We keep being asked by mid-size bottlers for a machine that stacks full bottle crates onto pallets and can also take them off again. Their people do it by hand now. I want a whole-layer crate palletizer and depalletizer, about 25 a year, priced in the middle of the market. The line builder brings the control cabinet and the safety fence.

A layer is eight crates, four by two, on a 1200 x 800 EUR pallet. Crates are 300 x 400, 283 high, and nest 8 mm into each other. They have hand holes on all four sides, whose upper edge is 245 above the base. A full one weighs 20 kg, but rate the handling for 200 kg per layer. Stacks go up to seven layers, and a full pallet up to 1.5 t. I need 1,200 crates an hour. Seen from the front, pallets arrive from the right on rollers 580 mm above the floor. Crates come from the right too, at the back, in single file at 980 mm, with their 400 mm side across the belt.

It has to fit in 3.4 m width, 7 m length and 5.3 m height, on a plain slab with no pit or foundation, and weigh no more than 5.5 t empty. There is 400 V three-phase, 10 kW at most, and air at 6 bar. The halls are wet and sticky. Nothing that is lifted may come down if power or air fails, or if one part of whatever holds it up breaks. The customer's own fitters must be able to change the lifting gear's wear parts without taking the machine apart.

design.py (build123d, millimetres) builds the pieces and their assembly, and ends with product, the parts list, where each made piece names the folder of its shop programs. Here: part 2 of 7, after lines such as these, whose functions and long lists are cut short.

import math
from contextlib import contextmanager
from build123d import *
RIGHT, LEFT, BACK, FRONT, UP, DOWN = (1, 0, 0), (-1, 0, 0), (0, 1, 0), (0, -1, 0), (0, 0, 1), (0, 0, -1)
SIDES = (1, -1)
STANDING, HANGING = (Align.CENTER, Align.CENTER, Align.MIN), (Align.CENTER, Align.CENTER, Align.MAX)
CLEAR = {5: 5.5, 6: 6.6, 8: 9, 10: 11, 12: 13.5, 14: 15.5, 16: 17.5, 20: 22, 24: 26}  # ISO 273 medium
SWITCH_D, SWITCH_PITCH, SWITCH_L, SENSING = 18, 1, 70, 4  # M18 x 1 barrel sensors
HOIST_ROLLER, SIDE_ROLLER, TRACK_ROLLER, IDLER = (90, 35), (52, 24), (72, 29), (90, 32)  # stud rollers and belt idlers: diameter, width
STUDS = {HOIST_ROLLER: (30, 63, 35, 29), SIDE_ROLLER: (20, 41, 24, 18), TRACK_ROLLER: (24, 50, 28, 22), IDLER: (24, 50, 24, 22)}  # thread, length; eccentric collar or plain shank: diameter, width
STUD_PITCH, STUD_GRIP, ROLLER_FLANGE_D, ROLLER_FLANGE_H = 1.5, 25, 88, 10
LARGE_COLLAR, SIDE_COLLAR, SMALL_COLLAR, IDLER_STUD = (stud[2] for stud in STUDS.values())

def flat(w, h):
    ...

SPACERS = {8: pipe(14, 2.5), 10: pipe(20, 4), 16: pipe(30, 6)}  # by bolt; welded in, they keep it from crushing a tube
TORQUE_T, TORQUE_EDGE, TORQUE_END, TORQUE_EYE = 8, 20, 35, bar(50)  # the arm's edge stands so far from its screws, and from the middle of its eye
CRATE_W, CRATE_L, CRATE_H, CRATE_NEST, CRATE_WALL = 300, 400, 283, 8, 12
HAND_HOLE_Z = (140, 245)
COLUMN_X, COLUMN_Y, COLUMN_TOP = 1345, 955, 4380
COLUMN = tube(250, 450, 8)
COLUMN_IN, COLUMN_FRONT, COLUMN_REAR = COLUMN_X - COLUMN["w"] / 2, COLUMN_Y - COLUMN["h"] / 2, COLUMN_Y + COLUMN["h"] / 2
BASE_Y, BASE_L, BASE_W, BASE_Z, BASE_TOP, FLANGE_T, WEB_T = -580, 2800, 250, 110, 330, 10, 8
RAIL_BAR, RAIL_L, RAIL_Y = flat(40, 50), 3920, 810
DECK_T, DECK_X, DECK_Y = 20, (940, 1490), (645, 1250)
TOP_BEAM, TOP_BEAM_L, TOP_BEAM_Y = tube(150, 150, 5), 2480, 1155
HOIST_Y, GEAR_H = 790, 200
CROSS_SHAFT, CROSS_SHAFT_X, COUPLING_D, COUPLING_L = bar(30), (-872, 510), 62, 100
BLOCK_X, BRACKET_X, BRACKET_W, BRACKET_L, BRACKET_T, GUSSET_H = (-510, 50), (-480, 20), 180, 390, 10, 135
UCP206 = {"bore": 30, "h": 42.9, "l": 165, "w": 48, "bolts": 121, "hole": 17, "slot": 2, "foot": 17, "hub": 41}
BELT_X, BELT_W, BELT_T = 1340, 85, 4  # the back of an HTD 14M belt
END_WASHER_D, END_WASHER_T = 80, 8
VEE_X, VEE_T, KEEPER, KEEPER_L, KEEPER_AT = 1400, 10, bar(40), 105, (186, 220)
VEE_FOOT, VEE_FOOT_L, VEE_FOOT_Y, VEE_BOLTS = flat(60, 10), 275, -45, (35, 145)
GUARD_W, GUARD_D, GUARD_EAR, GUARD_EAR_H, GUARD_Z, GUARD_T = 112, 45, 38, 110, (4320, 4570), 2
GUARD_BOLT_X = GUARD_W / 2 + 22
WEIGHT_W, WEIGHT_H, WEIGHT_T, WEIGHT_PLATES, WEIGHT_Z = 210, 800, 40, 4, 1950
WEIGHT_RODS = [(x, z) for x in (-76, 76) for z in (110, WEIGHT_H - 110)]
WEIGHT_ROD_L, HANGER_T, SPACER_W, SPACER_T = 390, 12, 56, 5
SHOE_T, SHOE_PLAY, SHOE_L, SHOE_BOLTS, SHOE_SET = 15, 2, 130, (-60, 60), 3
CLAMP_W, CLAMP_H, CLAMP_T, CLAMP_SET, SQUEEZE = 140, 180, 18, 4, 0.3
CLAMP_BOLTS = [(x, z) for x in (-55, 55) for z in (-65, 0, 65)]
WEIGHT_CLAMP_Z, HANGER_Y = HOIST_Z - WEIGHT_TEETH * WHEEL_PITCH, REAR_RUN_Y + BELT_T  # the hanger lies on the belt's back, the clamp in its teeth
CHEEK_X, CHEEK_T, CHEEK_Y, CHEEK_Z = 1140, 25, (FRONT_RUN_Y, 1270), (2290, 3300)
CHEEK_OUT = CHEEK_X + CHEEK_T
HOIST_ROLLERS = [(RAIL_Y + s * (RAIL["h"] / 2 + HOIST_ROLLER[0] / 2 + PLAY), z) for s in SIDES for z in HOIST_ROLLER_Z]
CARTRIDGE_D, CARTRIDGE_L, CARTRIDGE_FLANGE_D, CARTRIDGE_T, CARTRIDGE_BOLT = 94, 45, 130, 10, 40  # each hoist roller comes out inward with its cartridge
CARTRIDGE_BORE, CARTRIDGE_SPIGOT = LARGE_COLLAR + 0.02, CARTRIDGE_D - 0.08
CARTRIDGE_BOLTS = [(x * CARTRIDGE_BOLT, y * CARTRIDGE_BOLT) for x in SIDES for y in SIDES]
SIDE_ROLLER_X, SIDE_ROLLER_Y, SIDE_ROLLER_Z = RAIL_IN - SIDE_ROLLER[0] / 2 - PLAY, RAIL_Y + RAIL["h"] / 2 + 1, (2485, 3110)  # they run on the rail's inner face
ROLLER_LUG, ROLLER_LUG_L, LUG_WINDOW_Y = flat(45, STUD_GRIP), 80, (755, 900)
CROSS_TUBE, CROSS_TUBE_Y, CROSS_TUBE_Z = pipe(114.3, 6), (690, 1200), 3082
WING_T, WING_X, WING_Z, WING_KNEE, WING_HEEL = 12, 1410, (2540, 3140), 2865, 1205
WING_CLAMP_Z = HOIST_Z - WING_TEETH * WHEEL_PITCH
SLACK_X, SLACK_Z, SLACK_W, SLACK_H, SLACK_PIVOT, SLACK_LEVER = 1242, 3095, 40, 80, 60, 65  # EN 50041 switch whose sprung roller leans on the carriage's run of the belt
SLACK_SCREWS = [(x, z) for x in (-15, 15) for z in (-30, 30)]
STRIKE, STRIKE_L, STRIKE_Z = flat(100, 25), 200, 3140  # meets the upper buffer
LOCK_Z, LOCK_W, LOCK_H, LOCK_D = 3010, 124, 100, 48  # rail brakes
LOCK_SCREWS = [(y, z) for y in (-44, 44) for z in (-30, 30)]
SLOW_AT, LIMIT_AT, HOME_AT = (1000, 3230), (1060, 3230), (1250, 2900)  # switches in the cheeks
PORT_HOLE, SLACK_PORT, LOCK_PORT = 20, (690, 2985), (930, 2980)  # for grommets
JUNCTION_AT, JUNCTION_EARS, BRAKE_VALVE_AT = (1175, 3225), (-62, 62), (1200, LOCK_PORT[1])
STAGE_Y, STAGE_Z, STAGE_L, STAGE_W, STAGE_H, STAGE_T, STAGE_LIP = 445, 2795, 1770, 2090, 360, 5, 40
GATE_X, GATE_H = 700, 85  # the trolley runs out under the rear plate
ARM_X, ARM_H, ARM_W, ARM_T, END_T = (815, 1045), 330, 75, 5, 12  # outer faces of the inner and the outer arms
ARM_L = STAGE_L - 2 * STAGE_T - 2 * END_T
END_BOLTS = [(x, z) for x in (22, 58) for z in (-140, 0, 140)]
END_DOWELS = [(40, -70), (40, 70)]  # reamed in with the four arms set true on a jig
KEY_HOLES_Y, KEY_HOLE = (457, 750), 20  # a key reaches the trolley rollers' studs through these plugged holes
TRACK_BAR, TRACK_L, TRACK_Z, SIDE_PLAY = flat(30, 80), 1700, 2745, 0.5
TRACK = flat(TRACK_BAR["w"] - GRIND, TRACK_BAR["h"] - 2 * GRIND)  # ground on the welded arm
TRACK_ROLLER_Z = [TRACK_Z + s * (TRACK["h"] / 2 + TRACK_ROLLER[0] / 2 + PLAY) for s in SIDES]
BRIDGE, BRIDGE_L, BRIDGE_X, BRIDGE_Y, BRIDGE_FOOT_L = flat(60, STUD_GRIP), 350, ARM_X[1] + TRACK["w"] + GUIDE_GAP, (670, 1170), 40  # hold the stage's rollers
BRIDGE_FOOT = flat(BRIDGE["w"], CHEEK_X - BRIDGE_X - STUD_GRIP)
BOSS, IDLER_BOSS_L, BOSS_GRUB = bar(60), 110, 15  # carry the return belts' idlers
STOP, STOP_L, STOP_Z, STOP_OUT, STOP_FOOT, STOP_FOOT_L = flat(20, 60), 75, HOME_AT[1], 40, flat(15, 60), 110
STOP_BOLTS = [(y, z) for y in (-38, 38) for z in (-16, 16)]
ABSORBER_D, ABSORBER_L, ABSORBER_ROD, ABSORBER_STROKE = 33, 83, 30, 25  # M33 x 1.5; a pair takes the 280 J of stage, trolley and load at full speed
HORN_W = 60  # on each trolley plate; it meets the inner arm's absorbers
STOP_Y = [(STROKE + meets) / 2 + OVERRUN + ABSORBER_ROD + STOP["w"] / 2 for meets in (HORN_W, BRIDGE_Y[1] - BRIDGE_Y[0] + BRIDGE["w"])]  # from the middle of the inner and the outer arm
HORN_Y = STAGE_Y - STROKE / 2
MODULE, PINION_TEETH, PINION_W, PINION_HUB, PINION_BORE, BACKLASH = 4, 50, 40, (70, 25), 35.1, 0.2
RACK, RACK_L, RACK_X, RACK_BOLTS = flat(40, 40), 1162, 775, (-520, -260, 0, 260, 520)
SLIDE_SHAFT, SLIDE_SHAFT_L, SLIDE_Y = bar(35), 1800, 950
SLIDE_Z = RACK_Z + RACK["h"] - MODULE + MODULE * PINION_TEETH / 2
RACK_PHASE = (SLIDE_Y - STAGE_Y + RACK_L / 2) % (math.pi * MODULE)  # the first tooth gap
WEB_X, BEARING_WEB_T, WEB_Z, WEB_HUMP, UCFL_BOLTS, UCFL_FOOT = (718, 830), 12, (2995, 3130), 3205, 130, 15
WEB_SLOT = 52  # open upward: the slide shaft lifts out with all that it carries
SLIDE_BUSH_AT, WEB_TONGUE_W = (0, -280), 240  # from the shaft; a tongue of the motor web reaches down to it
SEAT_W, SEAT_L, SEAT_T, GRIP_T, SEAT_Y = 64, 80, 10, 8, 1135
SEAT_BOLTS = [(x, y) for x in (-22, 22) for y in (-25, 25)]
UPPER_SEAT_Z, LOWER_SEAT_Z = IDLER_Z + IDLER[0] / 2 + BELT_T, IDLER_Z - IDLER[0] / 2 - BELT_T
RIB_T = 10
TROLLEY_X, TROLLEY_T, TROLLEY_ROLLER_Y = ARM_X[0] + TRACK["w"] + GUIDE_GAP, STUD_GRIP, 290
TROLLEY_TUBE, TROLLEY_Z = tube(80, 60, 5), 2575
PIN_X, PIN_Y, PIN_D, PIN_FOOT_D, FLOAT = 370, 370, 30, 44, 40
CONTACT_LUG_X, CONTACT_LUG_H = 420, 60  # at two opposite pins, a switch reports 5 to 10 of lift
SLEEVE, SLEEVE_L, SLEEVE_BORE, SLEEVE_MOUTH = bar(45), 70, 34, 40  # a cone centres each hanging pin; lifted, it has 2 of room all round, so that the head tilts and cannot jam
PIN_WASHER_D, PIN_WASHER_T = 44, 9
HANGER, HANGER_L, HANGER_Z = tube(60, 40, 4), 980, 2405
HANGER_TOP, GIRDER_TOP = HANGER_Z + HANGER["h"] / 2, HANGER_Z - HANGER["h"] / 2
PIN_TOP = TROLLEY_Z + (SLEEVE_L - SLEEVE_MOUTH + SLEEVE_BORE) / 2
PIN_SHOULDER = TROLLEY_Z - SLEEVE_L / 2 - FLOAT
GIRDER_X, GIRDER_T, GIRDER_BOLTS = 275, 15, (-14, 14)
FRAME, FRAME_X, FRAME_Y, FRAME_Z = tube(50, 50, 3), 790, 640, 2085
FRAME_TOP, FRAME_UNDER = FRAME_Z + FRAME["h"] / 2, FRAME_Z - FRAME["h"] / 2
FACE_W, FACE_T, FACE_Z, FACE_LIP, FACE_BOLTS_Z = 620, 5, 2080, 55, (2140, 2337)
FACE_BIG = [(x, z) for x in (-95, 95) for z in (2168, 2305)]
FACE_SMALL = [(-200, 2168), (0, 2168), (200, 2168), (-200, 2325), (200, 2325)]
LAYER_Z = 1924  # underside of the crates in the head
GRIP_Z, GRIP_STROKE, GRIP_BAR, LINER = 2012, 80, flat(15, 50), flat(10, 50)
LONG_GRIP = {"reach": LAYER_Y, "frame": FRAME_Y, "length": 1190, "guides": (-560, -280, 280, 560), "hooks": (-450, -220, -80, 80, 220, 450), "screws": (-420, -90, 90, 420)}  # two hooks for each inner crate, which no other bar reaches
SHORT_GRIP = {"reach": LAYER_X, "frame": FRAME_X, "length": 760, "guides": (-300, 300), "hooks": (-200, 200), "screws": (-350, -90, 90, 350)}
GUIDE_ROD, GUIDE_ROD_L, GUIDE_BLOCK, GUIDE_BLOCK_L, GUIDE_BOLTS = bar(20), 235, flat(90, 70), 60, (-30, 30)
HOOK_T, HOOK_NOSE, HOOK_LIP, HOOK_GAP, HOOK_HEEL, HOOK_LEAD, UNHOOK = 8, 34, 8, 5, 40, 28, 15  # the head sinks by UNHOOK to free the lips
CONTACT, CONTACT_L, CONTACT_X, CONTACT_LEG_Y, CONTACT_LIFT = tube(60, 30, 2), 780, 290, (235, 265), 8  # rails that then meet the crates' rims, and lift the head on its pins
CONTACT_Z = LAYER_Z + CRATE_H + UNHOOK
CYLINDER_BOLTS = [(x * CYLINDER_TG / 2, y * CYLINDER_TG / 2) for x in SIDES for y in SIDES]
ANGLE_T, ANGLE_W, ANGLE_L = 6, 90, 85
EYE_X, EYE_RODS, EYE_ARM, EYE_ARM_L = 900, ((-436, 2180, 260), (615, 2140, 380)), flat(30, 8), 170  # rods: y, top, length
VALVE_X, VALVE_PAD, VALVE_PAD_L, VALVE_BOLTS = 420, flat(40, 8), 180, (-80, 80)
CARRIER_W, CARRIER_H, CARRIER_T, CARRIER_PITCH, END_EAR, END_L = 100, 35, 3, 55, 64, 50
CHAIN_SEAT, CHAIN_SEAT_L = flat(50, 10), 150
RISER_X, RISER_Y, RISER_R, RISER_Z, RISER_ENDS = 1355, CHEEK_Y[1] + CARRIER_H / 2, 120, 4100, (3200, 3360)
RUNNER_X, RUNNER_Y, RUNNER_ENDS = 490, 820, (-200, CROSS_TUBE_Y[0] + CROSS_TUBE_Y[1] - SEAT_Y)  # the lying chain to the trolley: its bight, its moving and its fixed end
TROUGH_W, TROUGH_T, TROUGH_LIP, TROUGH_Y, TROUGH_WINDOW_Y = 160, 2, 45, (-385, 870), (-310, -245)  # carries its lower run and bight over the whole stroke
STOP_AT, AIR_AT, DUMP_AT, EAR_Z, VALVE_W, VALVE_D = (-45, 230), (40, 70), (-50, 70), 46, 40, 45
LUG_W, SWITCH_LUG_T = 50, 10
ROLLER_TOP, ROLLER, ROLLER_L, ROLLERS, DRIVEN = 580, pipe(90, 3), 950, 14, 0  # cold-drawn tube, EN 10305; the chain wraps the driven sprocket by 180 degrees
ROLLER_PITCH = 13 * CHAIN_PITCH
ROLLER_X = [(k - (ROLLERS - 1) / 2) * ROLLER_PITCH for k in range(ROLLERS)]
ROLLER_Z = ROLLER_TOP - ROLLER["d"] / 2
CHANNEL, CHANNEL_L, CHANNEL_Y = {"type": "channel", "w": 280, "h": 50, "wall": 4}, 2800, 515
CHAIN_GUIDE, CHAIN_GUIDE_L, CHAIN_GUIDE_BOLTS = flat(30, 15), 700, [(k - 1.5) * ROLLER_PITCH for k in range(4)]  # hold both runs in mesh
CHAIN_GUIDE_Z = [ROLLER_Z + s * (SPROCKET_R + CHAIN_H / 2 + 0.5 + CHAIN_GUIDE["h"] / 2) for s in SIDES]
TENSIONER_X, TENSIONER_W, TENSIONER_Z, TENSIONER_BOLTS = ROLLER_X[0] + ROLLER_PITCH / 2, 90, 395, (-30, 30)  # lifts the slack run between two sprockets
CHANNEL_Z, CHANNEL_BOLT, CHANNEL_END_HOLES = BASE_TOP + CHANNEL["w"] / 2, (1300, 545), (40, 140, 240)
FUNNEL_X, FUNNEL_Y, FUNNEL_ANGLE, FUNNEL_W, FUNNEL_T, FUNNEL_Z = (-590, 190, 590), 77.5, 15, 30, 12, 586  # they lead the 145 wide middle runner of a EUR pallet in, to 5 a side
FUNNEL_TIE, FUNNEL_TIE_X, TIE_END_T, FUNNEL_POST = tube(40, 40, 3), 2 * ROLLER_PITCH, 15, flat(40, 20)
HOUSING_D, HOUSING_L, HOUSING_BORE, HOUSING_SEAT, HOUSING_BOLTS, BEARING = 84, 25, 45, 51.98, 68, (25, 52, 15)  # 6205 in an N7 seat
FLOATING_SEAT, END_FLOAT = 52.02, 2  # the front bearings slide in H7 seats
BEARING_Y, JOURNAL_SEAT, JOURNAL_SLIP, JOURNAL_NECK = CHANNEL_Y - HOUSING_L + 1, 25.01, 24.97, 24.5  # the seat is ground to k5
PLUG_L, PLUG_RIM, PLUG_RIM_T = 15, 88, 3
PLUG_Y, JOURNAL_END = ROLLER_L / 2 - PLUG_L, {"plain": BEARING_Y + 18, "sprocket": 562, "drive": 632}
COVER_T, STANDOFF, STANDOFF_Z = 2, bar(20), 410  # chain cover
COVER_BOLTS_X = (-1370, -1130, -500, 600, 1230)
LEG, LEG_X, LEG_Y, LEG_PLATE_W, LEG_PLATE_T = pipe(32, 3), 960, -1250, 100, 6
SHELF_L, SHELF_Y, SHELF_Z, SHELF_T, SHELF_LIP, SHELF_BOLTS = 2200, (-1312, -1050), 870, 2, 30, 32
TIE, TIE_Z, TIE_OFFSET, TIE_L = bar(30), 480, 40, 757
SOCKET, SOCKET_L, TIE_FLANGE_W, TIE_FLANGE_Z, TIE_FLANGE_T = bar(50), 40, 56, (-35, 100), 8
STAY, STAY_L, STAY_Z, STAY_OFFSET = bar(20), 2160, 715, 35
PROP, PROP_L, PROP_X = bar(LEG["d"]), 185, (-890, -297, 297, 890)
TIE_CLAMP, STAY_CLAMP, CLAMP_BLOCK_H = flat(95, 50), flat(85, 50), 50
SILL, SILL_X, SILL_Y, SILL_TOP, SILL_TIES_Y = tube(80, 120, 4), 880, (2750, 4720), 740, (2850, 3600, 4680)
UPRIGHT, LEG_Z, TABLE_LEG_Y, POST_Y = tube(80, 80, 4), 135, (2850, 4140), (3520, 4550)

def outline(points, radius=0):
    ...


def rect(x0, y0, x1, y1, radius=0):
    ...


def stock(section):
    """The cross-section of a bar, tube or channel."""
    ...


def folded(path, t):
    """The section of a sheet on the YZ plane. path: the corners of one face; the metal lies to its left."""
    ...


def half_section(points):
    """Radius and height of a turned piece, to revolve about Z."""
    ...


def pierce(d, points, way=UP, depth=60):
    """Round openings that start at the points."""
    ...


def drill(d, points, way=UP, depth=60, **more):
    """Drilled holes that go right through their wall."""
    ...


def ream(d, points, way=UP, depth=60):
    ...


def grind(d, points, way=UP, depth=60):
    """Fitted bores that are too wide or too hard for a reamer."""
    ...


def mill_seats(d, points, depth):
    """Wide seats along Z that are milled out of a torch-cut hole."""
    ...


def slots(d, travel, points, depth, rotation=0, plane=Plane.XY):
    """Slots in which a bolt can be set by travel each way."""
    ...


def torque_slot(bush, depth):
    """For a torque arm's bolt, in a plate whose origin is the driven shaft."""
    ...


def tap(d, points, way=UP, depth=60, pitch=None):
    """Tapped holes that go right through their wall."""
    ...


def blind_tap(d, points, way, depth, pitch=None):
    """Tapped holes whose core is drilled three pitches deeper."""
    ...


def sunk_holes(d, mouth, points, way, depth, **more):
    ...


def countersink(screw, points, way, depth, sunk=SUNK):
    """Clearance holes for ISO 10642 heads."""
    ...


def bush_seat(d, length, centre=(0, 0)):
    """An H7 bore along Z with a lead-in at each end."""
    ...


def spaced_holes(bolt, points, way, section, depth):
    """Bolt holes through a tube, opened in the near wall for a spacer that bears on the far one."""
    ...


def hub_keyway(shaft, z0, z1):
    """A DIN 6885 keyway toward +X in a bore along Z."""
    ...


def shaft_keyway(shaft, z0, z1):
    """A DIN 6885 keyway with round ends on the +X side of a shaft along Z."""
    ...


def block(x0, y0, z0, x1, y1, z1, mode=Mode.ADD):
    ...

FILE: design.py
def make_bracket_plate():
    with BuildPart() as plate:
        y = TOP_BEAM_Y - TOP_BEAM["w"] / 2 - HOIST_Y
        extrude(rect(-BRACKET_W / 2 - 15, y - BRACKET_L - 10, BRACKET_W / 2 + 15, y - 10, 5), amount=BRACKET_T)
        pierce(CLEAR[14], [(BLOCK_X[1] - BRACKET_X[1], s * UCP206["bolts"] / 2) for s in SIDES])
    return plate.part


def make_cross_shaft():
    with BuildPart() as shaft:
        length = CROSS_SHAFT_X[1] - CROSS_SHAFT_X[0]
        extrude(stock(CROSS_SHAFT), amount=length)
        for z0, z1 in CROSS_KEYWAYS:
            shaft_keyway(CROSS_SHAFT["d"], z0, z1)
    return shaft.part


CROSS_KEYWAYS = [(6, 38), (CROSS_SHAFT_X[1] - CROSS_SHAFT_X[0] - 38, CROSS_SHAFT_X[1] - CROSS_SHAFT_X[0] - 6)]


def make_end_washer():
    with BuildPart() as washer:
        Cylinder(END_WASHER_D / 2, END_WASHER_T, align=STANDING)
        pierce(CLEAR[20], [(0, 0)])
    return washer.part


def make_keeper_vee():
    with BuildPart() as vee:
        y, z = KEEPER_AT
        extrude(outline([(VEE_FOOT_Y, 0), (VEE_FOOT_Y + VEE_FOOT_L, 0), (VEE_FOOT_Y + VEE_FOOT_L, 45), (400, 45), (400, 70), (72, 70), (y + 30, z), (y - 2, z + 30), (0, 62), (2 - y, z + 30), (-y - 30, z), (VEE_FOOT_Y, 42)], 5), amount=VEE_T)
        pierce(CLEAR[12], [(s * y, z) for s in SIDES])
    return vee.part


def make_vee_foot():
    with BuildPart() as foot:
        extrude(stock(VEE_FOOT), amount=VEE_FOOT_L)
        drill(CLEAR[10], [(0, VEE_FOOT["h"] / 2, y) for y in VEE_BOLTS], FRONT, VEE_FOOT["h"])
    return foot.part


def make_belt_keeper():
    with BuildPart() as keeper:
        extrude(stock(KEEPER), amount=KEEPER_L)
        blind_tap(12, [(0, 0, 0)], UP, 25)
    return keeper.part


def hat(width, depth, ear):
    """The path of a top-hat section whose ears lie on z = 0."""
    return [(-width / 2 - ear, 0), (-width / 2, 0), (-width / 2, depth), (width / 2, depth), (width / 2, 0), (width / 2 + ear, 0)]


GUARD_PATH = hat(GUARD_W, GUARD_D, GUARD_EAR)


def make_wheel_guard():
    with BuildPart() as guard:
        extrude(folded(GUARD_PATH, GUARD_T), amount=GUARD_Z[1] - GUARD_Z[0], dir=RIGHT)
        block(GUARD_EAR_H, -GUARD_W, 0, GUARD_Z[1] - GUARD_Z[0], GUARD_W, 6, Mode.SUBTRACT)
        pierce(CLEAR[8], [(COLUMN_TOP + DECK_T / 2 - GUARD_Z[0], s * GUARD_BOLT_X, 0) for s in SIDES], UP, GUARD_T)
    return guard.part


# ================================================================ counterweights
def make_weight_plate():
    with BuildPart() as plate:
        extrude(rect(-WEIGHT_W / 2, 0, WEIGHT_W / 2, WEIGHT_H), amount=WEIGHT_T)
        drill(CLEAR[20], WEIGHT_RODS, depth=WEIGHT_T)
    return plate.part


def make_weight_end_plate():
    with BuildPart() as plate:
        extrude(rect(-WEIGHT_W / 2, 0, WEIGHT_W / 2, WEIGHT_H), amount=WEIGHT_T)
        drill(CLEAR[20], WEIGHT_RODS, depth=WEIGHT_T)
        blind_tap(10, [(x, 0, WEIGHT_T / 2) for x in SHOE_BOLTS], BACK, 20)
        blind_tap(10, [(x, WEIGHT_H, WEIGHT_T / 2) for x in SHOE_BOLTS], FRONT, 20)
    return plate.part


def make_weight_hanger():
    with BuildPart() as hanger:
        top = WEIGHT_CLAMP_Z - WEIGHT_Z + CLAMP_H / 2
        extrude(outline([(-WEIGHT_W / 2, 0), (WEIGHT_W / 2, 0), (WEIGHT_W / 2, WEIGHT_H), (CLAMP_W / 2 + 10, top), (-CLAMP_W / 2 - 10, top), (-WEIGHT_W / 2, WEIGHT_H)]), amount=HANGER_T)
        pierce(CLEAR[20], WEIGHT_RODS)
        drill(CLEAR[10], [(x, WEIGHT_CLAMP_Z - WEIGHT_Z + z) for x, z in CLAMP_BOLTS], depth=HANGER_T)
    return hanger.part


def make_weight_spacer():
    with BuildPart() as spacer:
        extrude(rect(-SPACER_W / 2, 0, SPACER_W / 2, WEIGHT_H), amount=SPACER_T)
        pierce(CLEAR[20], [(0, z) for x, z in WEIGHT_RODS if x > 0])
    return spacer.part


END_PLATE_Y = (HANGER_Y - SPACER_T - (WEIGHT_PLATES - 0.5) * WEIGHT_T, HANGER_Y + HANGER_T + (WEIGHT_PLATES - 0.5) * WEIGHT_T)


def weight_shoe(bolt_y):
    """A plate that slides in one end of the column; its origin lies on the column's wall."""
    with BuildPart() as shoe:
        half = COLUMN["w"] / 2 - COLUMN["wall"] - SHOE_PLAY
        extrude(rect(-half, SHOE_PLAY, half, SHOE_L, 12), amount=SHOE_T)
        slots(CLEAR[10], SHOE_SET, [(BELT_X - COLUMN_X + x, bolt_y) for x in SHOE_BOLTS], SHOE_T, 90)
    return shoe.part


def make_front_shoe():
    return weight_shoe(END_PLATE_Y[0] - COLUMN_FRONT - COLUMN["wall"])


def make_rear_shoe():
    return weight_shoe(COLUMN_REAR - COLUMN["wall"] - END_PLATE_Y[1])


# ================================================================ carriage
def from_rail(points):
    """Places on a cheek, whose origin lies on the guide rail at the height of the cross tubes."""
    return [(y - RAIL_Y, z - CROSS_TUBE_Z) for y, z in points]


def make_cheek():
    with BuildPart() as cheek:
        (y0, y1), (z0, z1) = CHEEK_Y, CHEEK_Z
        extrude(outline(from_rail([(y0, z0), (930, z0), (y1, 2620), (y1, z1), (y0, z1)])), amount=CHEEK_T)
        extrude(outline(from_rail([(750, 2565), (1020, 2565), (1090, 2635), (1090, 2930), (750, 2930)]), 40), amount=CHEEK_T, mode=Mode.SUBTRACT)  # lightening window
        for z in SIDE_ROLLER_Z:
            low, high = from_rail([(LUG_WINDOW_Y[0], z - ROLLER_LUG_L / 2), (LUG_WINDOW_Y[1], z + ROLLER_LUG_L / 2)])
            extrude(rect(*low, *high, 10), amount=CHEEK_T, mode=Mode.SUBTRACT)
        mill_seats(CARTRIDGE_D, from_rail(HOIST_ROLLERS), CHEEK_T)
        tap(8, from_rail([(y + dy, z + dz) for y, z in HOIST_ROLLERS for dy, dz in CARTRIDGE_BOLTS]), depth=CHEEK_T)
        drill(CLEAR[10], from_rail([(RAIL_Y + y, LOCK_Z + z) for y, z in LOCK_SCREWS]), depth=CHEEK_T)
        drill(KEY_HOLE, from_rail([(y, z) for y in BRIDGE_Y for z in TRACK_ROLLER_Z]), depth=CHEEK_T)  # a key reaches the stage rollers' studs
        drill(PORT_HOLE, from_rail([SLACK_PORT, LOCK_PORT]), depth=CHEEK_T)
        tap(6, from_rail([(JUNCTION_AT[0] + y, JUNCTION_AT[1]) for y in JUNCTION_EARS] + [(BRAKE_VALVE_AT[0] + s * EAR_Z, BRAKE_VALVE_AT[1]) for s in SIDES]), depth=CHEEK_T)
        tap(SWITCH_D, from_rail([SLOW_AT, LIMIT_AT, HOME_AT]), depth=CHEEK_T, pitch=SWITCH_PITCH)
    return cheek.part


def make_roller_cartridge():
    with BuildPart() as cartridge:
        hole, spigot, rim = CARTRIDGE_BORE / 2, CARTRIDGE_SPIGOT / 2, CARTRIDGE_FLANGE_D / 2
        revolve(half_section([(hole, 0), (rim, 0), (rim, CARTRIDGE_T), (spigot, CARTRIDGE_T), (spigot, CARTRIDGE_L - 1), (spigot - 1, CARTRIDGE_L), (hole + 1, CARTRIDGE_L), (hole, CARTRIDGE_L - 1)]), axis=Axis.Z)
        drill(CLEAR[8], CARTRIDGE_BOLTS, depth=CARTRIDGE_T)
    return cartridge.part


def make_roller_lug():
    with BuildPart() as lug:
        extrude(stock(ROLLER_LUG), amount=ROLLER_LUG_L)
        ream(SIDE_COLLAR, [(0, STUD_GRIP / 2, ROLLER_LUG_L / 2)], FRONT, STUD_GRIP)
    return lug.part


def make_cross_tube():
    with BuildPart() as cross:
        extrude(stock(CROSS_TUBE), amount=2 * CHEEK_X)
        drill(6, [(0, -CROSS_TUBE["d"] / 2, 200)], BACK, CROSS_TUBE["wall"] + 1)  # vent
    return cross.part


def make_wing():
    with BuildPart() as wing:
        corners = [(CHEEK_X, WING_Z[0]), (WING_HEEL, WING_Z[0]), (WING_X + 5, WING_KNEE), (WING_X + 5, WING_Z[1]), (CHEEK_X, WING_Z[1])]
        extrude(outline([(x - BELT_X, z - WING_CLAMP_Z) for x, z in corners], 5), amount=WING_T)
        slots(CLEAR[10], CLAMP_SET, CLAMP_BOLTS, WING_T, 90)  # the carriage is levelled here
        drill(CLEAR[5], [(SLACK_X - BELT_X + x, SLACK_Z - WING_CLAMP_Z + z) for x, z in SLACK_SCREWS], depth=WING_T)
    return wing.part


def cope_to_tubes(t):
    """Seats on both cross tubes, in a plate whose origin is the slide shaft."""
    pierce(CROSS_TUBE["d"] + 0.2, [(y - SLIDE_Y, CROSS_TUBE_Z - SLIDE_Z) for y in CROSS_TUBE_Y], depth=t)


def make_bearing_web():
    with BuildPart() as web:
        (y0, y1), (z0, z1), top = [y - SLIDE_Y for y in CROSS_TUBE_Y], [z - SLIDE_Z for z in WEB_Z], WEB_HUMP - SLIDE_Z
        extrude(outline([(y0, z0), (y1, z0), (y1, z1), (150, z1), (80, top), (-80, top), (-150, z1), (y0, z1)]), amount=BEARING_WEB_T)
        cope_to_tubes(BEARING_WEB_T)
        slots(WEB_SLOT, top, [(0, top)], BEARING_WEB_T, 90)
        drill(CLEAR[14], [(s * UCFL_BOLTS / 2, 0) for s in SIDES], depth=BEARING_WEB_T)
    return web.part


def make_motor_web():
    with BuildPart() as web:
        (y0, y1), (z0, z1) = [y - SLIDE_Y for y in CROSS_TUBE_Y], [z - SLIDE_Z for z in WEB_Z]
        root, tip = WEB_TONGUE_W / 2, SLIDE_BUSH_AT[1] - TORQUE_END
        extrude(outline([(y0, z0), (-root, z0), (-TORQUE_END, tip), (TORQUE_END, tip), (root, z0), (y1, z0), (y1, z1), (y0, z1)]), amount=BEARING_WEB_T)
        cope_to_tubes(BEARING_WEB_T)
        slots(WEB_SLOT, z1, [(0, z1)], BEARING_WEB_T, 90)
        torque_slot(SLIDE_BUSH_AT, BEARING_WEB_T)
    return web.part


def make_roller_bridge():
    with BuildPart() as bridge:
        extrude(stock(BRIDGE), amount=BRIDGE_L)
        grind(SMALL_COLLAR, [(0, -STUD_GRIP / 2, BRIDGE_L / 2 + z - TRACK_Z) for z in TRACK_ROLLER_Z], BACK, STUD_GRIP)
    return bridge.part


def make_bridge_foot():
    with BuildPart() as foot:
        extrude(stock(BRIDGE_FOOT), amount=BRIDGE_FOOT_L)
    return foot.part


def make_idler_boss():
    with BuildPart() as boss:
        d, length, _, shank = STUDS[IDLER]
        extrude(stock(BOSS), amount=IDLER_BOSS_L)
        drill(d + 0.25, [(0, 0, IDLER_BOSS_L)], DOWN, shank + 2, blind=True)  # takes the stud's plain shank
        tap(8, [(0, BOSS["d"] / 2, IDLER_BOSS_L - BOSS_GRUB)], FRONT, (BOSS["d"] - d) / 2 + 1)
        blind_tap(d, [(0, 0, IDLER_BOSS_L)], DOWN, length + 4, pitch=STUD_PITCH)
    return boss.part


def make_strike_plate():
    with BuildPart() as strike:
        extrude(stock(STRIKE), amount=STRIKE_L)
    return strike.part


def make_seat_hanger():
    with BuildPart() as hanger:
        y, z = CROSS_TUBE_Y[1] - SEAT_Y, CROSS_TUBE_Z - UPPER_SEAT_Z - SEAT_T
        extrude(outline([(-18, 0), (18, 0), (y + 40, z - 25), (y - 45, z - 25)]), amount=RIB_T)
        pierce(CROSS_TUBE["d"] + 0.2, [(y, z)])
    return hanger.part


def make_clamp_seat():
    with BuildPart() as seat:
        extrude(rect(-SEAT_W / 2, -SEAT_L / 2, SEAT_W / 2, SEAT_L / 2, 3), amount=SEAT_T)
        tap(6, SEAT_BOLTS, depth=SEAT_T)
    return seat.part


def make_chain_seat():
    with BuildPart() as seat:
        extrude(stock(CHAIN_SEAT), amount=CHAIN_SEAT_L)
        tap(6, [(0, CHAIN_SEAT["h"] / 2, CHAIN_SEAT_L / 2 + s * END_EAR) for s in SIDES], FRONT, CHAIN_SEAT["h"])
    return seat.part


def make_chain_arm():
    with BuildPart() as arm:
        extrude(rect(CHEEK_OUT - RISER_X, -END_L / 2 - 15, END_EAR + 11, END_L / 2 + 15), amount=RIB_T)
        tap(6, [(s * END_EAR, 0) for s in SIDES], depth=RIB_T)
    return arm.part


def make_slide_shaft():
    with BuildPart() as shaft:
        extrude(stock(SLIDE_SHAFT), amount=SLIDE_SHAFT_L)
        shaft_keyway(SLIDE_SHAFT["d"], -10, SLIDE_SHAFT_L + 10)
    return shaft.part


def involute_teeth(module, teeth):
    """The outline of a spur gear with a 20 degree pressure angle and a tooth on +X."""
    pitch, angle = module * teeth / 2, math.radians(20)
    base, root, tip = pitch * math.cos(angle), pitch - 1.25 * module, pitch + module

    def flank(r, k, side):
        a = math.acos(base / r)
        turn = 2 * math.pi * k / teeth + side * ((math.pi * module / 2 - BACKLASH) / (2 * pitch) + math.tan(angle) - angle - math.tan(a) + a)
        return r * math.cos(turn), r * math.sin(turn)

    def on_circle(r, k):
        return r * math.cos(2 * math.pi * k / teeth), r * math.sin(2 * math.pi * k / teeth)

    with BuildSketch(mode=Mode.PRIVATE) as gear:
        with BuildLine():
            for k in range(teeth):
                ThreePointArc(flank(root, k, -1), flank(pitch - 1, k, -1), flank(tip, k, -1))
                ThreePointArc(flank(tip, k, -1), on_circle(tip, k), flank(tip, k, 1))
                ThreePointArc(flank(tip, k, 1), flank(pitch - 1, k, 1), flank(root, k, 1))
                ThreePointArc(flank(root, k, 1), on_circle(root, k + 0.5), flank(root, k + 1, -1))
        make_face()
    return gear.sketch


def make_slide_pinion():
    with BuildPart() as pinion:
        hub, bore, top = PINION_HUB[0] / 2, PINION_BORE / 2, PINION_W + PINION_HUB[1]
        extrude(involute_teeth(MODULE, PINION_TEETH), amount=PINION_W)
        revolve(half_section([(0, PINION_W), (hub, PINION_W), (hub, top - 1), (hub - 1, top), (0, top)]), axis=Axis.Z)
        revolve(half_section([(0, 0), (bore + 1, 0), (bore, 1), (bore, top - 1), (bore + 1, top), (0, top)]), axis=Axis.Z, mode=Mode.SUBTRACT)
        hub_keyway(SLIDE_SHAFT["d"], 0, top)
        z = PINION_W + PINION_HUB[1] / 2
        tap(8, [(hub, 0, z)], LEFT, hub - bore)
        tap(8, [(0, hub, z)], FRONT, hub - bore + 1)
    return pinion.part

# ================================================================ telescope
def channel_path(height, lip):
    """The outer face of a channel whose back lies on z = 0."""
    return [(-height / 2, lip), (-height / 2, 0), (height / 2, 0), (height / 2, lip)]


STAGE_PATH, ARM_PATH = channel_path(STAGE_H, STAGE_LIP)[1:], channel_path(ARM_H, ARM_W)


def stage_plate(gate):
    with BuildPart() as plate:
        extrude(folded(STAGE_PATH, STAGE_T), amount=STAGE_W / 2, both=True)
        pierce(CLEAR[12], [(s * (arm - x), z) for s in SIDES for arm in ARM_X for x, z in END_BOLTS], UP, STAGE_T)
        ream(10, [(s * (arm - x), z) for s in SIDES for arm in ARM_X for x, z in END_DOWELS], UP, STAGE_T)
        if gate:
            extrude(rect(-GATE_X, -STAGE_H, GATE_X, GATE_H - STAGE_H / 2, 20), amount=STAGE_T, mode=Mode.SUBTRACT)
    return plate.part


def make_front_plate():
    return stage_plate(False)


def make_rear_plate():
    return stage_plate(True)


def stop_holes(y):
    pierce(CLEAR[10], [(s * y + dy, STOP_Z - STAGE_Z + dz) for s in SIDES for dy, dz in STOP_BOLTS], UP, ARM_T)


KEY_HOLES = [(s * y, TRACK_ROLLER_Z[0] - STAGE_Z) for s in SIDES for y in KEY_HOLES_Y]


def make_outer_arm():
    with BuildPart() as arm:
        extrude(folded(ARM_PATH, ARM_T), amount=ARM_L / 2, both=True)
        stop_holes(STOP_Y[1])
        pierce(KEY_HOLE, KEY_HOLES, UP, ARM_T)
    return arm.part


def make_inner_arm():
    with BuildPart() as arm:
        extrude(folded(ARM_PATH, ARM_T), amount=ARM_L / 2, both=True)
        stop_holes(STOP_Y[0])
        pierce(CLEAR[8], [(x, ARM_H / 2, ARM_X[0] - RACK_X) for x in RACK_BOLTS], FRONT, ARM_T)
    return arm.part


def make_arm_end():
    with BuildPart() as end:
        extrude(rect(0, -ARM_H / 2, ARM_W + 5, ARM_H / 2, 3), amount=END_T)
        tap(12, END_BOLTS, depth=END_T)
        ream(10, END_DOWELS, depth=END_T)
    return end.part


def make_track():
    with BuildPart() as track:
        extrude(stock(TRACK), amount=TRACK_L)
    return track.part


def make_stop_block():
    with BuildPart() as stop:
        extrude(stock(STOP), amount=STOP_L)
        tap(ABSORBER_D, [(-STOP["w"] / 2, 0, STOP_OUT)], RIGHT, STOP["w"], pitch=STUD_PITCH)
    return stop.part


def make_stop_foot():
    with BuildPart() as foot:
        extrude(stock(STOP_FOOT), amount=STOP_FOOT_L)
        drill(CLEAR[10], [(-STOP_FOOT["w"] / 2, z, STOP_FOOT_L / 2 + y) for y, z in STOP_BOLTS], RIGHT, STOP_FOOT["w"])
    return foot.part


def make_slide_rack():
    with BuildPart() as rack:
        extrude(stock(RACK), amount=RACK_L)
        top, slope, half = RACK["h"] / 2, math.tan(math.radians(20)), math.pi * MODULE / 4 + BACKLASH / 2
        mouth, floor = half + MODULE * slope, half - 1.25 * MODULE * slope
        gap = outline([(top, -mouth), (top, mouth), (top - 2.25 * MODULE, floor), (top - 2.25 * MODULE, -floor)])
        gaps = [Plane.YZ * Pos(0, RACK_PHASE + k * math.pi * MODULE) * gap for k in range(-1, int(RACK_L / math.pi / MODULE) + 1)]
        extrude(gaps, amount=RACK["w"], both=True, mode=Mode.SUBTRACT)
        blind_tap(8, [(0, -top, RACK_L / 2 + y) for y in RACK_BOLTS], BACK, 18)
    return rack.part


# ================================================================ trolley and head
def make_trolley_plate():
    with BuildPart() as plate:
        end, y, top, tip = PIN_Y + 48, TROLLEY_ROLLER_Y, TRACK_ROLLER_Z[0] - TROLLEY_Z + 42, STOP_Z - TROLLEY_Z + 25
        half = [(end, -40), (end, 36), (y + 42, 36), (y + 42, top), (y - 42, top), (y - 100, 40)]
        horn = [(HORN_Y + HORN_W, 40), (HORN_Y + HORN_W / 2, top), (HORN_Y + HORN_W / 2, tip), (HORN_Y - HORN_W / 2, tip), (HORN_Y - HORN_W / 2, top), (HORN_Y - HORN_W, 40)]
        extrude(outline(half + horn + [(-a, b) for a, b in half[::-1]], 8), amount=TROLLEY_T)
        grind(SMALL_COLLAR, [(s * y, z - TROLLEY_Z) for s in SIDES for z in TRACK_ROLLER_Z], depth=TROLLEY_T)
    return plate.part


def make_trolley_tube():
    with BuildPart() as cross:
        extrude(stock(TROLLEY_TUBE), amount=2 * TROLLEY_X)
        drill(SLEEVE["d"] + 0.25, [(0, TROLLEY_TUBE["h"] / 2, TROLLEY_X + s * PIN_X) for s in SIDES], FRONT, TROLLEY_TUBE["h"])
        drill(6, [(0, -TROLLEY_TUBE["h"] / 2, TROLLEY_X)], BACK, TROLLEY_TUBE["wall"])  # vent
    return cross.part


def make_trolley_rib():
    with BuildPart() as rib:
        end, top = PIN_Y - TROLLEY_TUBE["w"] / 2, LOWER_SEAT_Z - SEAT_T - TROLLEY_Z
        extrude(outline([(-end, -20), (end, -20), (end, 20), (90, 20), (18, top), (-18, top), (-90, 20), (-end, 20)]), amount=RIB_T)
    return rib.part


TROUGH_PATH = channel_path(TROUGH_W, TROUGH_LIP)


def make_chain_trough():
    with BuildPart() as trough:
        extrude(folded(TROUGH_PATH, TROUGH_T), amount=TROUGH_Y[1] - TROUGH_Y[0], dir=RIGHT)
        extrude(rect(TROUGH_WINDOW_Y[0] - TROUGH_Y[0], -40, TROUGH_WINDOW_Y[1] - TROUGH_Y[0], 40, 10), amount=TROUGH_T, mode=Mode.SUBTRACT)
        pierce(CLEAR[6], [(RUNNER_ENDS[0] - TROUGH_Y[0], s * END_EAR) for s in SIDES], UP, TROUGH_T)
    return trough.part


def make_pin_sleeve():
    with BuildPart() as sleeve:
        extrude(stock(SLEEVE), amount=SLEEVE_L)
        sunk_holes(SLEEVE_BORE, SLEEVE_MOUTH, [(0, 0, SLEEVE_L)], DOWN, SLEEVE_L)
    return sleeve.part


def switch_lug(height):
    with BuildPart() as lug:
        extrude(rect(-LUG_W / 2, 0, LUG_W / 2, height), amount=SWITCH_LUG_T)
        tap(SWITCH_D, [(0, LUG_W / 2)], depth=SWITCH_LUG_T, pitch=SWITCH_PITCH)
    return lug.part


def make_switch_lug():
    return switch_lug(LUG_W)


def make_contact_lug():
    return switch_lug(CONTACT_LUG_H)


def make_eye_lug():
    return switch_lug(LUG_W)


def make_float_pin():
    with BuildPart() as pin:
        r, foot, step, top = PIN_D / 2, PIN_FOOT_D / 2, PIN_SHOULDER - HANGER_TOP, PIN_TOP - HANGER_TOP
        revolve(half_section([(0, 0), (foot - 1, 0), (foot, 1), (foot, step), (r, step), (r, top - 1), (r - 1, top), (0, top)]), axis=Axis.Z)
        blind_tap(16, [(0, 0, 0)], UP, 35)
        blind_tap(12, [(0, 0, top)], DOWN, 27)
    return pin.part


def make_pin_washer():
    with BuildPart() as washer:
        hole, seat, rim = CLEAR[12] / 2, SLEEVE_BORE / 2, PIN_WASHER_D / 2
        revolve(half_section([(hole, 0), (seat, 0), (rim, rim - seat), (rim, PIN_WASHER_T), (hole, PIN_WASHER_T)]), axis=Axis.Z)
    return washer.part


def make_hanger_beam():
    with BuildPart() as beam:
        extrude(stock(HANGER), amount=HANGER_L)
        spaced_holes(16, [(0, -HANGER["h"] / 2, HANGER_L / 2 + s * PIN_X) for s in SIDES], BACK, HANGER, HANGER["h"])
        spaced_holes(8, [(y, HANGER["h"] / 2, HANGER_L / 2 + s * GIRDER_X) for s in SIDES for y in GIRDER_BOLTS], FRONT, HANGER, HANGER["h"])
    return beam.part


def spacer(bolt, section):
    with BuildPart() as part:
        extrude(stock(SPACERS[bolt]), amount=section["h"] - section["wall"])
    return part.part


def make_pin_spacer():
    return spacer(16, HANGER)


def make_girder_spacer():
    return spacer(8, HANGER)


def make_frame_spacer():
    return spacer(8, FRAME)


def make_leg_spacer():
    return spacer(10, UPRIGHT)


def make_gantry_spacer():
    return spacer(16, UPRIGHT)


def make_hanger_side():
    with BuildPart() as side:
        extrude(stock(HANGER), amount=2 * PIN_Y - HANGER["w"])
        drill(6, [(0, -HANGER["h"] / 2, 100)], BACK, HANGER["wall"])  # vent
    return side.part


def make_head_girder():
    with BuildPart() as girder:
        top = GIRDER_TOP - FRAME_TOP
        half = [(FRAME_Y, top), (FRAME_Y, 0), (FRAME_Y - FRAME["w"], 0), (FRAME_Y - 75, 110), (PIN_Y + 60, top - 65)]
        (y0, y1), rail = CONTACT_LEG_Y, CONTACT_Z + CONTACT["h"] - FRAME_TOP
        half += [(y1, top - 65), (y1, rail), (y0, rail), (y0, top - 65)]
        extrude(outline(half + [(-y, z) for y, z in half[::-1]]), amount=GIRDER_T)
        blind_tap(8, [(s * PIN_Y + y, top, GIRDER_T / 2) for s in SIDES for y in GIRDER_BOLTS], FRONT, 24)
        for s in SIDES:
            blind_tap(8, [(s * FRAME_Y, z - FRAME_TOP, GIRDER_T / 2) for z in FACE_BOLTS_Z], (-s, 0, 0), 18)
    return girder.part


def make_contact_rail():
    with BuildPart() as rail:
        extrude(stock(CONTACT), amount=CONTACT_L)
    return rail.part


def frame_tube(length, guides):
    with BuildPart() as frame:
        extrude(stock(FRAME), amount=length)
        spaced_holes(8, [(0, FRAME["h"] / 2, length / 2 + t + bolt) for t in guides for bolt in GUIDE_BOLTS], FRONT, FRAME, FRAME["h"])
    return frame.part


def make_long_frame_tube():
    return frame_tube(2 * FRAME_X, LONG_GRIP["guides"])


def make_short_frame_tube():
    return frame_tube(2 * FRAME_Y - 2 * FRAME["w"], SHORT_GRIP["guides"])


FACE_PATH = [(0, 0), (GIRDER_TOP + 12 - FACE_Z, 0), (GIRDER_TOP + 12 - FACE_Z, FACE_LIP)]


def make_perforated_plate():
    with BuildPart() as plate:
        extrude(folded(FACE_PATH, FACE_T), amount=FACE_W / 2, both=True)
        pierce(72, [(x, z - FACE_Z) for x, z in FACE_BIG], UP, FACE_T)
        pierce(32, [(x, z - FACE_Z) for x, z in FACE_SMALL], UP, FACE_T)
        pierce(CLEAR[8], [(s * GIRDER_X, z - FACE_Z) for s in SIDES for z in FACE_BOLTS_Z], UP, FACE_T)
    return plate.part


ANGLE_PATH = [(-48, 0), (FRAME_UNDER - GRIP_Z, 0), (FRAME_UNDER - GRIP_Z, ANGLE_L)]


def make_cylinder_angle():
    with BuildPart() as angle:
        extrude(folded(ANGLE_PATH, ANGLE_T), amount=ANGLE_W / 2, both=True)
        drill(42, [(0, 0)], depth=ANGLE_T)  # 1 mm round the ISO 15552 collar and screws: the cylinder is set to the guide rods
        drill(10, CYLINDER_BOLTS, depth=ANGLE_T)
    return angle.part


def make_guide_block():
    with BuildPart() as guide:
        extrude(stock(GUIDE_BLOCK), amount=GUIDE_BLOCK_L)
        bush_seat(23, GUIDE_BLOCK_L, (0, GRIP_Z - FRAME_UNDER + GUIDE_BLOCK["h"] / 2))
        blind_tap(8, [(x, GUIDE_BLOCK["h"] / 2, GUIDE_BLOCK_L / 2) for x in GUIDE_BOLTS], FRONT, 24)
    return guide.part


def make_guide_rod():
    with BuildPart() as rod:
        extrude(stock(GUIDE_ROD), amount=GUIDE_ROD_L)
        blind_tap(10, [(0, 0, 0)], UP, 24)
    return rod.part


def grip_bar(grip):
    with BuildPart() as part:
        extrude(stock(GRIP_BAR), amount=grip["length"])
        x, mid = -GRIP_BAR["w"] / 2, grip["length"] / 2
        tap(16, [(x, 0, mid)], RIGHT, GRIP_BAR["w"], pitch=1.5)  # ISO 15552 rod thread
        tap(6, [(x, 0, mid + t) for t in grip["screws"]], RIGHT, GRIP_BAR["w"])
        countersink(10, [(x, 0, mid + t) for t in grip["guides"]], RIGHT, GRIP_BAR["w"])
    return part.part


def make_long_grip_bar():
    return grip_bar(LONG_GRIP)


def make_short_grip_bar():
    return grip_bar(SHORT_GRIP)


def centring_rail(section, length, screws):
    with BuildPart() as rail:
        extrude(stock(section), amount=length)
        countersink(6, [(-section["w"] / 2, 0, length / 2 + t) for t in screws], RIGHT, section["w"])
    return rail.part


def make_long_centring_rail():
    return centring_rail(LINER, LONG_GRIP["length"], LONG_GRIP["screws"])


def make_short_centring_rail():
    return centring_rail(LINER, SHORT_GRIP["length"], SHORT_GRIP["screws"])


def make_hook():
    """X runs outward from the crate's wall and Y up from the bar. The lip stands behind the crate's handle, so that the load keeps the hook in; the steep underside leads a stray crate in."""
    with BuildPart() as hook:
        seat, inner, outer = LAYER_Z + HAND_HOLE_Z[1] - GRIP_Z - GRIP_BAR["h"] / 2, LINER["w"], LINER["w"] + GRIP_BAR["w"]
        back, lip, lead = outer + 14, -CRATE_WALL - HOOK_GAP, (HOOK_NOSE + inner) / math.tan(math.radians(HOOK_LEAD))
        extrude(outline([(inner, 0), (outer, 0), (outer, -HOOK_HEEL), (back, -HOOK_HEEL), (back, seat - 15), (outer, seat), (lip, seat), (lip, seat + HOOK_LIP), (10 - HOOK_NOSE, seat + HOOK_LIP),
                         (-HOOK_NOSE, seat - 6), (inner, seat - 6 - lead)]), amount=HOOK_T)
    return hook.part


def make_eye_arm():
    with BuildPart() as arm:
        extrude(stock(EYE_ARM), amount=EYE_ARM_L)
        drill(CLEAR[12], [(0, EYE_ARM["h"] / 2, EYE_X - FRAME_X + 40)], FRONT, EYE_ARM["h"])
    return arm.part


def make_valve_pad():
    with BuildPart() as pad:
        extrude(stock(VALVE_PAD), amount=VALVE_PAD_L)
        tap(6, [(0, VALVE_PAD["h"] / 2, VALVE_PAD_L / 2 + x) for x in VALVE_BOLTS], FRONT, VALVE_PAD["h"])
    return pad.part


# ================================================================ pallet conveyor and front guard
def conveyor_channel(rear):
    """X runs down the web and Y outward for the front channel; the rear one is turned over, so its X runs up."""
    up, mid = (1 if rear else -1), CHANNEL_L / 2
    with BuildPart() as channel:
        extrude(stock(CHANNEL), amount=CHANNEL_L)
        z = up * (ROLLER_Z - CHANNEL_Z)
        drill(CLEAR[8], [(z, 0, mid + x + s * HOUSING_BOLTS / 2) for x in ROLLER_X for s in SIDES], BACK, CHANNEL["wall"])
        drill(CLEAR[10], [(-up * CHANNEL["w"] / 2, CHANNEL_BOLT[1] - CHANNEL_Y, mid + s * CHANNEL_BOLT[0]) for s in SIDES], (up, 0, 0), CHANNEL["wall"])
        drill(CLEAR[10], [(z, 0, mid + s * FUNNEL_TIE_X) for s in SIDES], BACK, CHANNEL["wall"])
        if rear:
            drill(CLEAR[6], [(TENSIONER_Z - CHANNEL_Z, 0, mid - TENSIONER_X + x) for x in TENSIONER_BOLTS], BACK, CHANNEL["wall"])
            drill(30, [(z, 0, mid + x) for x in ROLLER_X], BACK, CHANNEL["wall"])
            drill(CLEAR[6], [(guide - CHANNEL_Z, 0, mid + x) for guide in CHAIN_GUIDE_Z for x in ROLLER_X[1:-1]], BACK, CHANNEL["wall"])
        else:
            drill(CLEAR[10], [(up * (TIE_Z - CHANNEL_Z), 0, mid + s * (LEG_X + TIE_OFFSET)) for s in SIDES], BACK, CHANNEL["wall"])
            drill(16, [(up * CHANNEL["w"] / 2, CHANNEL["h"] / 2, mid + k * ROLLER_PITCH / 2) for k in range(1 - ROLLERS, ROLLERS)], RIGHT, CHANNEL["wall"])
    return channel.part


def make_front_channel():
    return conveyor_channel(False)


def make_rear_channel():
    return conveyor_channel(True)


def make_channel_end():
    with BuildPart() as end:
        extrude(rect(0, 0, CHANNEL["h"], CHANNEL["w"]), amount=CHANNEL["wall"])
        pierce(CLEAR[10], [(CHANNEL["h"] / 2, z) for z in CHANNEL_END_HOLES])  # the next conveyor is bolted on here
    return end.part


def make_chain_guide():
    with BuildPart() as guide:
        extrude(stock(CHAIN_GUIDE), amount=CHAIN_GUIDE_L)
        blind_tap(6, [(-CHAIN_GUIDE["w"] / 2, 0, CHAIN_GUIDE_L / 2 + x) for x in CHAIN_GUIDE_BOLTS], RIGHT, 19)
    return guide.part


def funnel_face(x):
    """How far the guide's inner face stands from the conveyor's middle."""
    return FUNNEL_Y + max(0, x - FUNNEL_X[1]) * math.tan(math.radians(FUNNEL_ANGLE))


def make_pallet_guide():
    with BuildPart() as guide:
        face = [(x, funnel_face(x)) for x in FUNNEL_X]
        extrude(outline(face + [(x, y + FUNNEL_W) for x, y in face[::-1]], 8), amount=FUNNEL_T)
    return guide.part


def make_guide_post():
    with BuildPart() as post:
        extrude(stock(FUNNEL_POST), amount=FUNNEL_Z - ROLLER_Z - FUNNEL_TIE["h"] / 2)
    return post.part


def make_guide_tie():
    return vented(FUNNEL_TIE, 2 * (CHANNEL_Y - TIE_END_T))


def make_tie_end():
    with BuildPart() as end:
        extrude(stock(flat(FUNNEL_TIE["w"], FUNNEL_TIE["h"])), amount=TIE_END_T)
        tap(10, [(0, 0)], depth=TIE_END_T)
    return end.part


def make_standoff():
    with BuildPart() as standoff:
        length = CHANNEL["h"] - CHANNEL["wall"]
        extrude(stock(STANDOFF), amount=length)
        blind_tap(8, [(0, 0, length)], DOWN, 22)
    return standoff.part


def make_chain_cover():
    with BuildPart() as cover:
        extrude(rect(-CHANNEL_L / 2, BASE_TOP + 2 - ROLLER_Z, CHANNEL_L / 2, BASE_TOP + CHANNEL["w"] - ROLLER_Z, 3), amount=COVER_T)
        pierce(CLEAR[8], [(x, STANDOFF_Z - ROLLER_Z) for x in COVER_BOLTS_X])
        pierce(44, [(ROLLER_X[DRIVEN], 0)])
    return cover.part


def make_roller_tube():
    with BuildPart() as roller:
        extrude(stock(ROLLER), amount=ROLLER_L)
    return roller.part


SPROCKET_KEY, DRIVE_KEY = (533, 558), (585, 625)  # along Y


def journal_profile(kind, allowance=0):
    plug, shoulder, end = ROLLER["d"] / 2 - ROLLER["wall"] - 0.1, BEARING_Y - PLUG_Y, JOURNAL_END[kind] - PLUG_Y
    seat, r, step = JOURNAL_SEAT / 2 + allowance, JOURNAL_SLIP / 2, shoulder + BEARING[2]
    rim, back = PLUG_RIM / 2, PLUG_L + PLUG_RIM_T  # the tube's end stops on the rim
    return [(0, 0), (plug - 1, 0), (plug, 1), (plug, PLUG_L), (rim, PLUG_L), (rim, back), (15.5, back), (15.5, shoulder), (seat, shoulder), (seat, step), (r, step + 1), (r, end - 1), (r - 1, end), (0, end)]


def journal(kind, keyways):
    with BuildPart() as part:
        revolve(half_section(journal_profile(kind)), axis=Axis.Z)
        revolve(Plane.XZ * rect(JOURNAL_NECK / 2, BEARING_Y - PLUG_Y, BEARING[0], BEARING_Y - PLUG_Y + 3), axis=Axis.Z, mode=Mode.SUBTRACT)  # grinding relief
        for y0, y1 in keyways:
            shaft_keyway(BEARING[0], y0 - PLUG_Y, y1 - PLUG_Y)
        drill(4, [(30, 0)], depth=PLUG_L + PLUG_RIM_T)  # vent
    return part.part


def make_plain_journal():
    return journal("plain", [])


def make_sprocket_journal():
    return journal("sprocket", [SPROCKET_KEY])


def make_drive_journal():
    return journal("drive", [SPROCKET_KEY, DRIVE_KEY])


HOUSING_FLOOR = CHANNEL_Y - BEARING_Y - BEARING[2]


def roller_housing(seat, floor):
    with BuildPart() as housing:
        r = HOUSING_D / 2
        revolve(half_section([(HOUSING_BORE / 2, 0), (r, 0), (r, HOUSING_L - 2), (r - 2, HOUSING_L), (seat + 0.5, HOUSING_L), (seat, HOUSING_L - 0.5), (seat, floor), (HOUSING_BORE / 2, floor)]), axis=Axis.Z)
        blind_tap(8, [(s * HOUSING_BOLTS / 2, 0) for s in SIDES], UP, 15)
    return housing.part


def make_bearing_housing():
    return roller_housing(HOUSING_SEAT / 2, HOUSING_FLOOR)


def make_floating_housing():
    return roller_housing(FLOATING_SEAT / 2, HOUSING_FLOOR - END_FLOAT)


def make_guard_leg():
    with BuildPart() as leg:
        extrude(stock(LEG), amount=SHELF_Z - 2 * LEG_PLATE_T)
    return leg.part


def make_leg_plate():
    with BuildPart() as plate:
        extrude(rect(-LEG_PLATE_W / 2, -LEG_PLATE_W / 2, LEG_PLATE_W / 2, LEG_PLATE_W / 2, 5), amount=LEG_PLATE_T)
        pierce(12, [(0, 0)])
        tap(6, [(x * SHELF_BOLTS, y * SHELF_BOLTS) for x in SIDES for y in SIDES], depth=LEG_PLATE_T)
    return plate.part


def socket(rod):
    with BuildPart() as part:
        extrude(stock(SOCKET), amount=SOCKET_L)
        drill(rod["d"] + 0.25, [(0, 0)], depth=SOCKET_L)
    return part.part


def make_leg_socket():
    return socket(LEG)


def make_tie_socket():
    return socket(TIE)


def make_tie_flange():
    with BuildPart() as flange:
        extrude(rect(-TIE_FLANGE_W / 2, TIE_FLANGE_Z[0], TIE_FLANGE_W / 2, TIE_FLANGE_Z[1], 5), amount=TIE_FLANGE_T)
        pierce(CLEAR[10], [(0, 0)])
    return flange.part


def cross_clamp(section, offset, rod):
    """Holds the leg along Z and a rod along Y."""
    with BuildPart() as clamp:
        extrude(stock(section), amount=CLAMP_BLOCK_H)
        leg, z = 28 - section["w"] / 2, CLAMP_BLOCK_H / 2
        drill(LEG["d"] + 0.25, [(leg, 0)], depth=CLAMP_BLOCK_H)
        drill(rod["d"] + 0.25, [(leg + offset, -section["h"] / 2, z)], BACK, section["h"])
        tap(8, [(-section["w"] / 2, 0, z)], RIGHT, 28 - LEG["d"] / 2 + 1)
        tap(8, [(section["w"] / 2, 0, z)], LEFT, section["w"] - 28 - offset - rod["d"] / 2 + 1)
    return clamp.part


def make_tie_clamp():
    return cross_clamp(TIE_CLAMP, TIE_OFFSET, TIE)


def make_stay_clamp():
    return cross_clamp(STAY_CLAMP, STAY_OFFSET, STAY)


def make_tie_rod():
    with BuildPart() as rod:
        extrude(stock(TIE), amount=TIE_L)
        blind_tap(10, [(0, 0, 0)], UP, 25)
    return rod.part


def make_stay_rod():
    with BuildPart() as rod:
        extrude(stock(STAY), amount=STAY_L)
    return rod.part


def make_guard_prop():
    with BuildPart() as prop:
        extrude(stock(PROP), amount=PROP_L)
        blind_tap(6, [(0, 0, PROP_L)], DOWN, 15)
    return prop.part


SHELF_PATH = [(SHELF_Y[0] - LEG_Y, -SHELF_LIP), (SHELF_Y[0] - LEG_Y, 0), (SHELF_Y[1] - LEG_Y, 0), (SHELF_Y[1] - LEG_Y, -SHELF_LIP)]
SHELF_SCREWS = [(s * LEG_X + x * SHELF_BOLTS, y * SHELF_BOLTS) for s in SIDES for x in SIDES for y in SIDES] + [(x, 0) for x in PROP_X]


def make_front_guard():
    with BuildPart() as guard:
        extrude(folded(SHELF_PATH, SHELF_T), amount=SHELF_L / 2, both=True)
        pierce(CLEAR[6], SHELF_SCREWS, UP, SHELF_T)
    return guard.part


# ================================================================ crate table, infeed and row pusher
def vented(section, length):
    """A tube that is welded shut at both ends."""
    with BuildPart() as part:
        extrude(stock(section), amount=length)
        drill(6, [(0, -section["h"] / 2, 120)], BACK, section["wall"])
    return part.part


def make_table_sill():
    with BuildPart() as sill:
        extrude(stock(SILL), amount=SILL_Y[1] - SILL_Y[0])
    return sill.part


def make_sill_tie():
    return vented(SILL, 2 * SILL_X - SILL["w"])
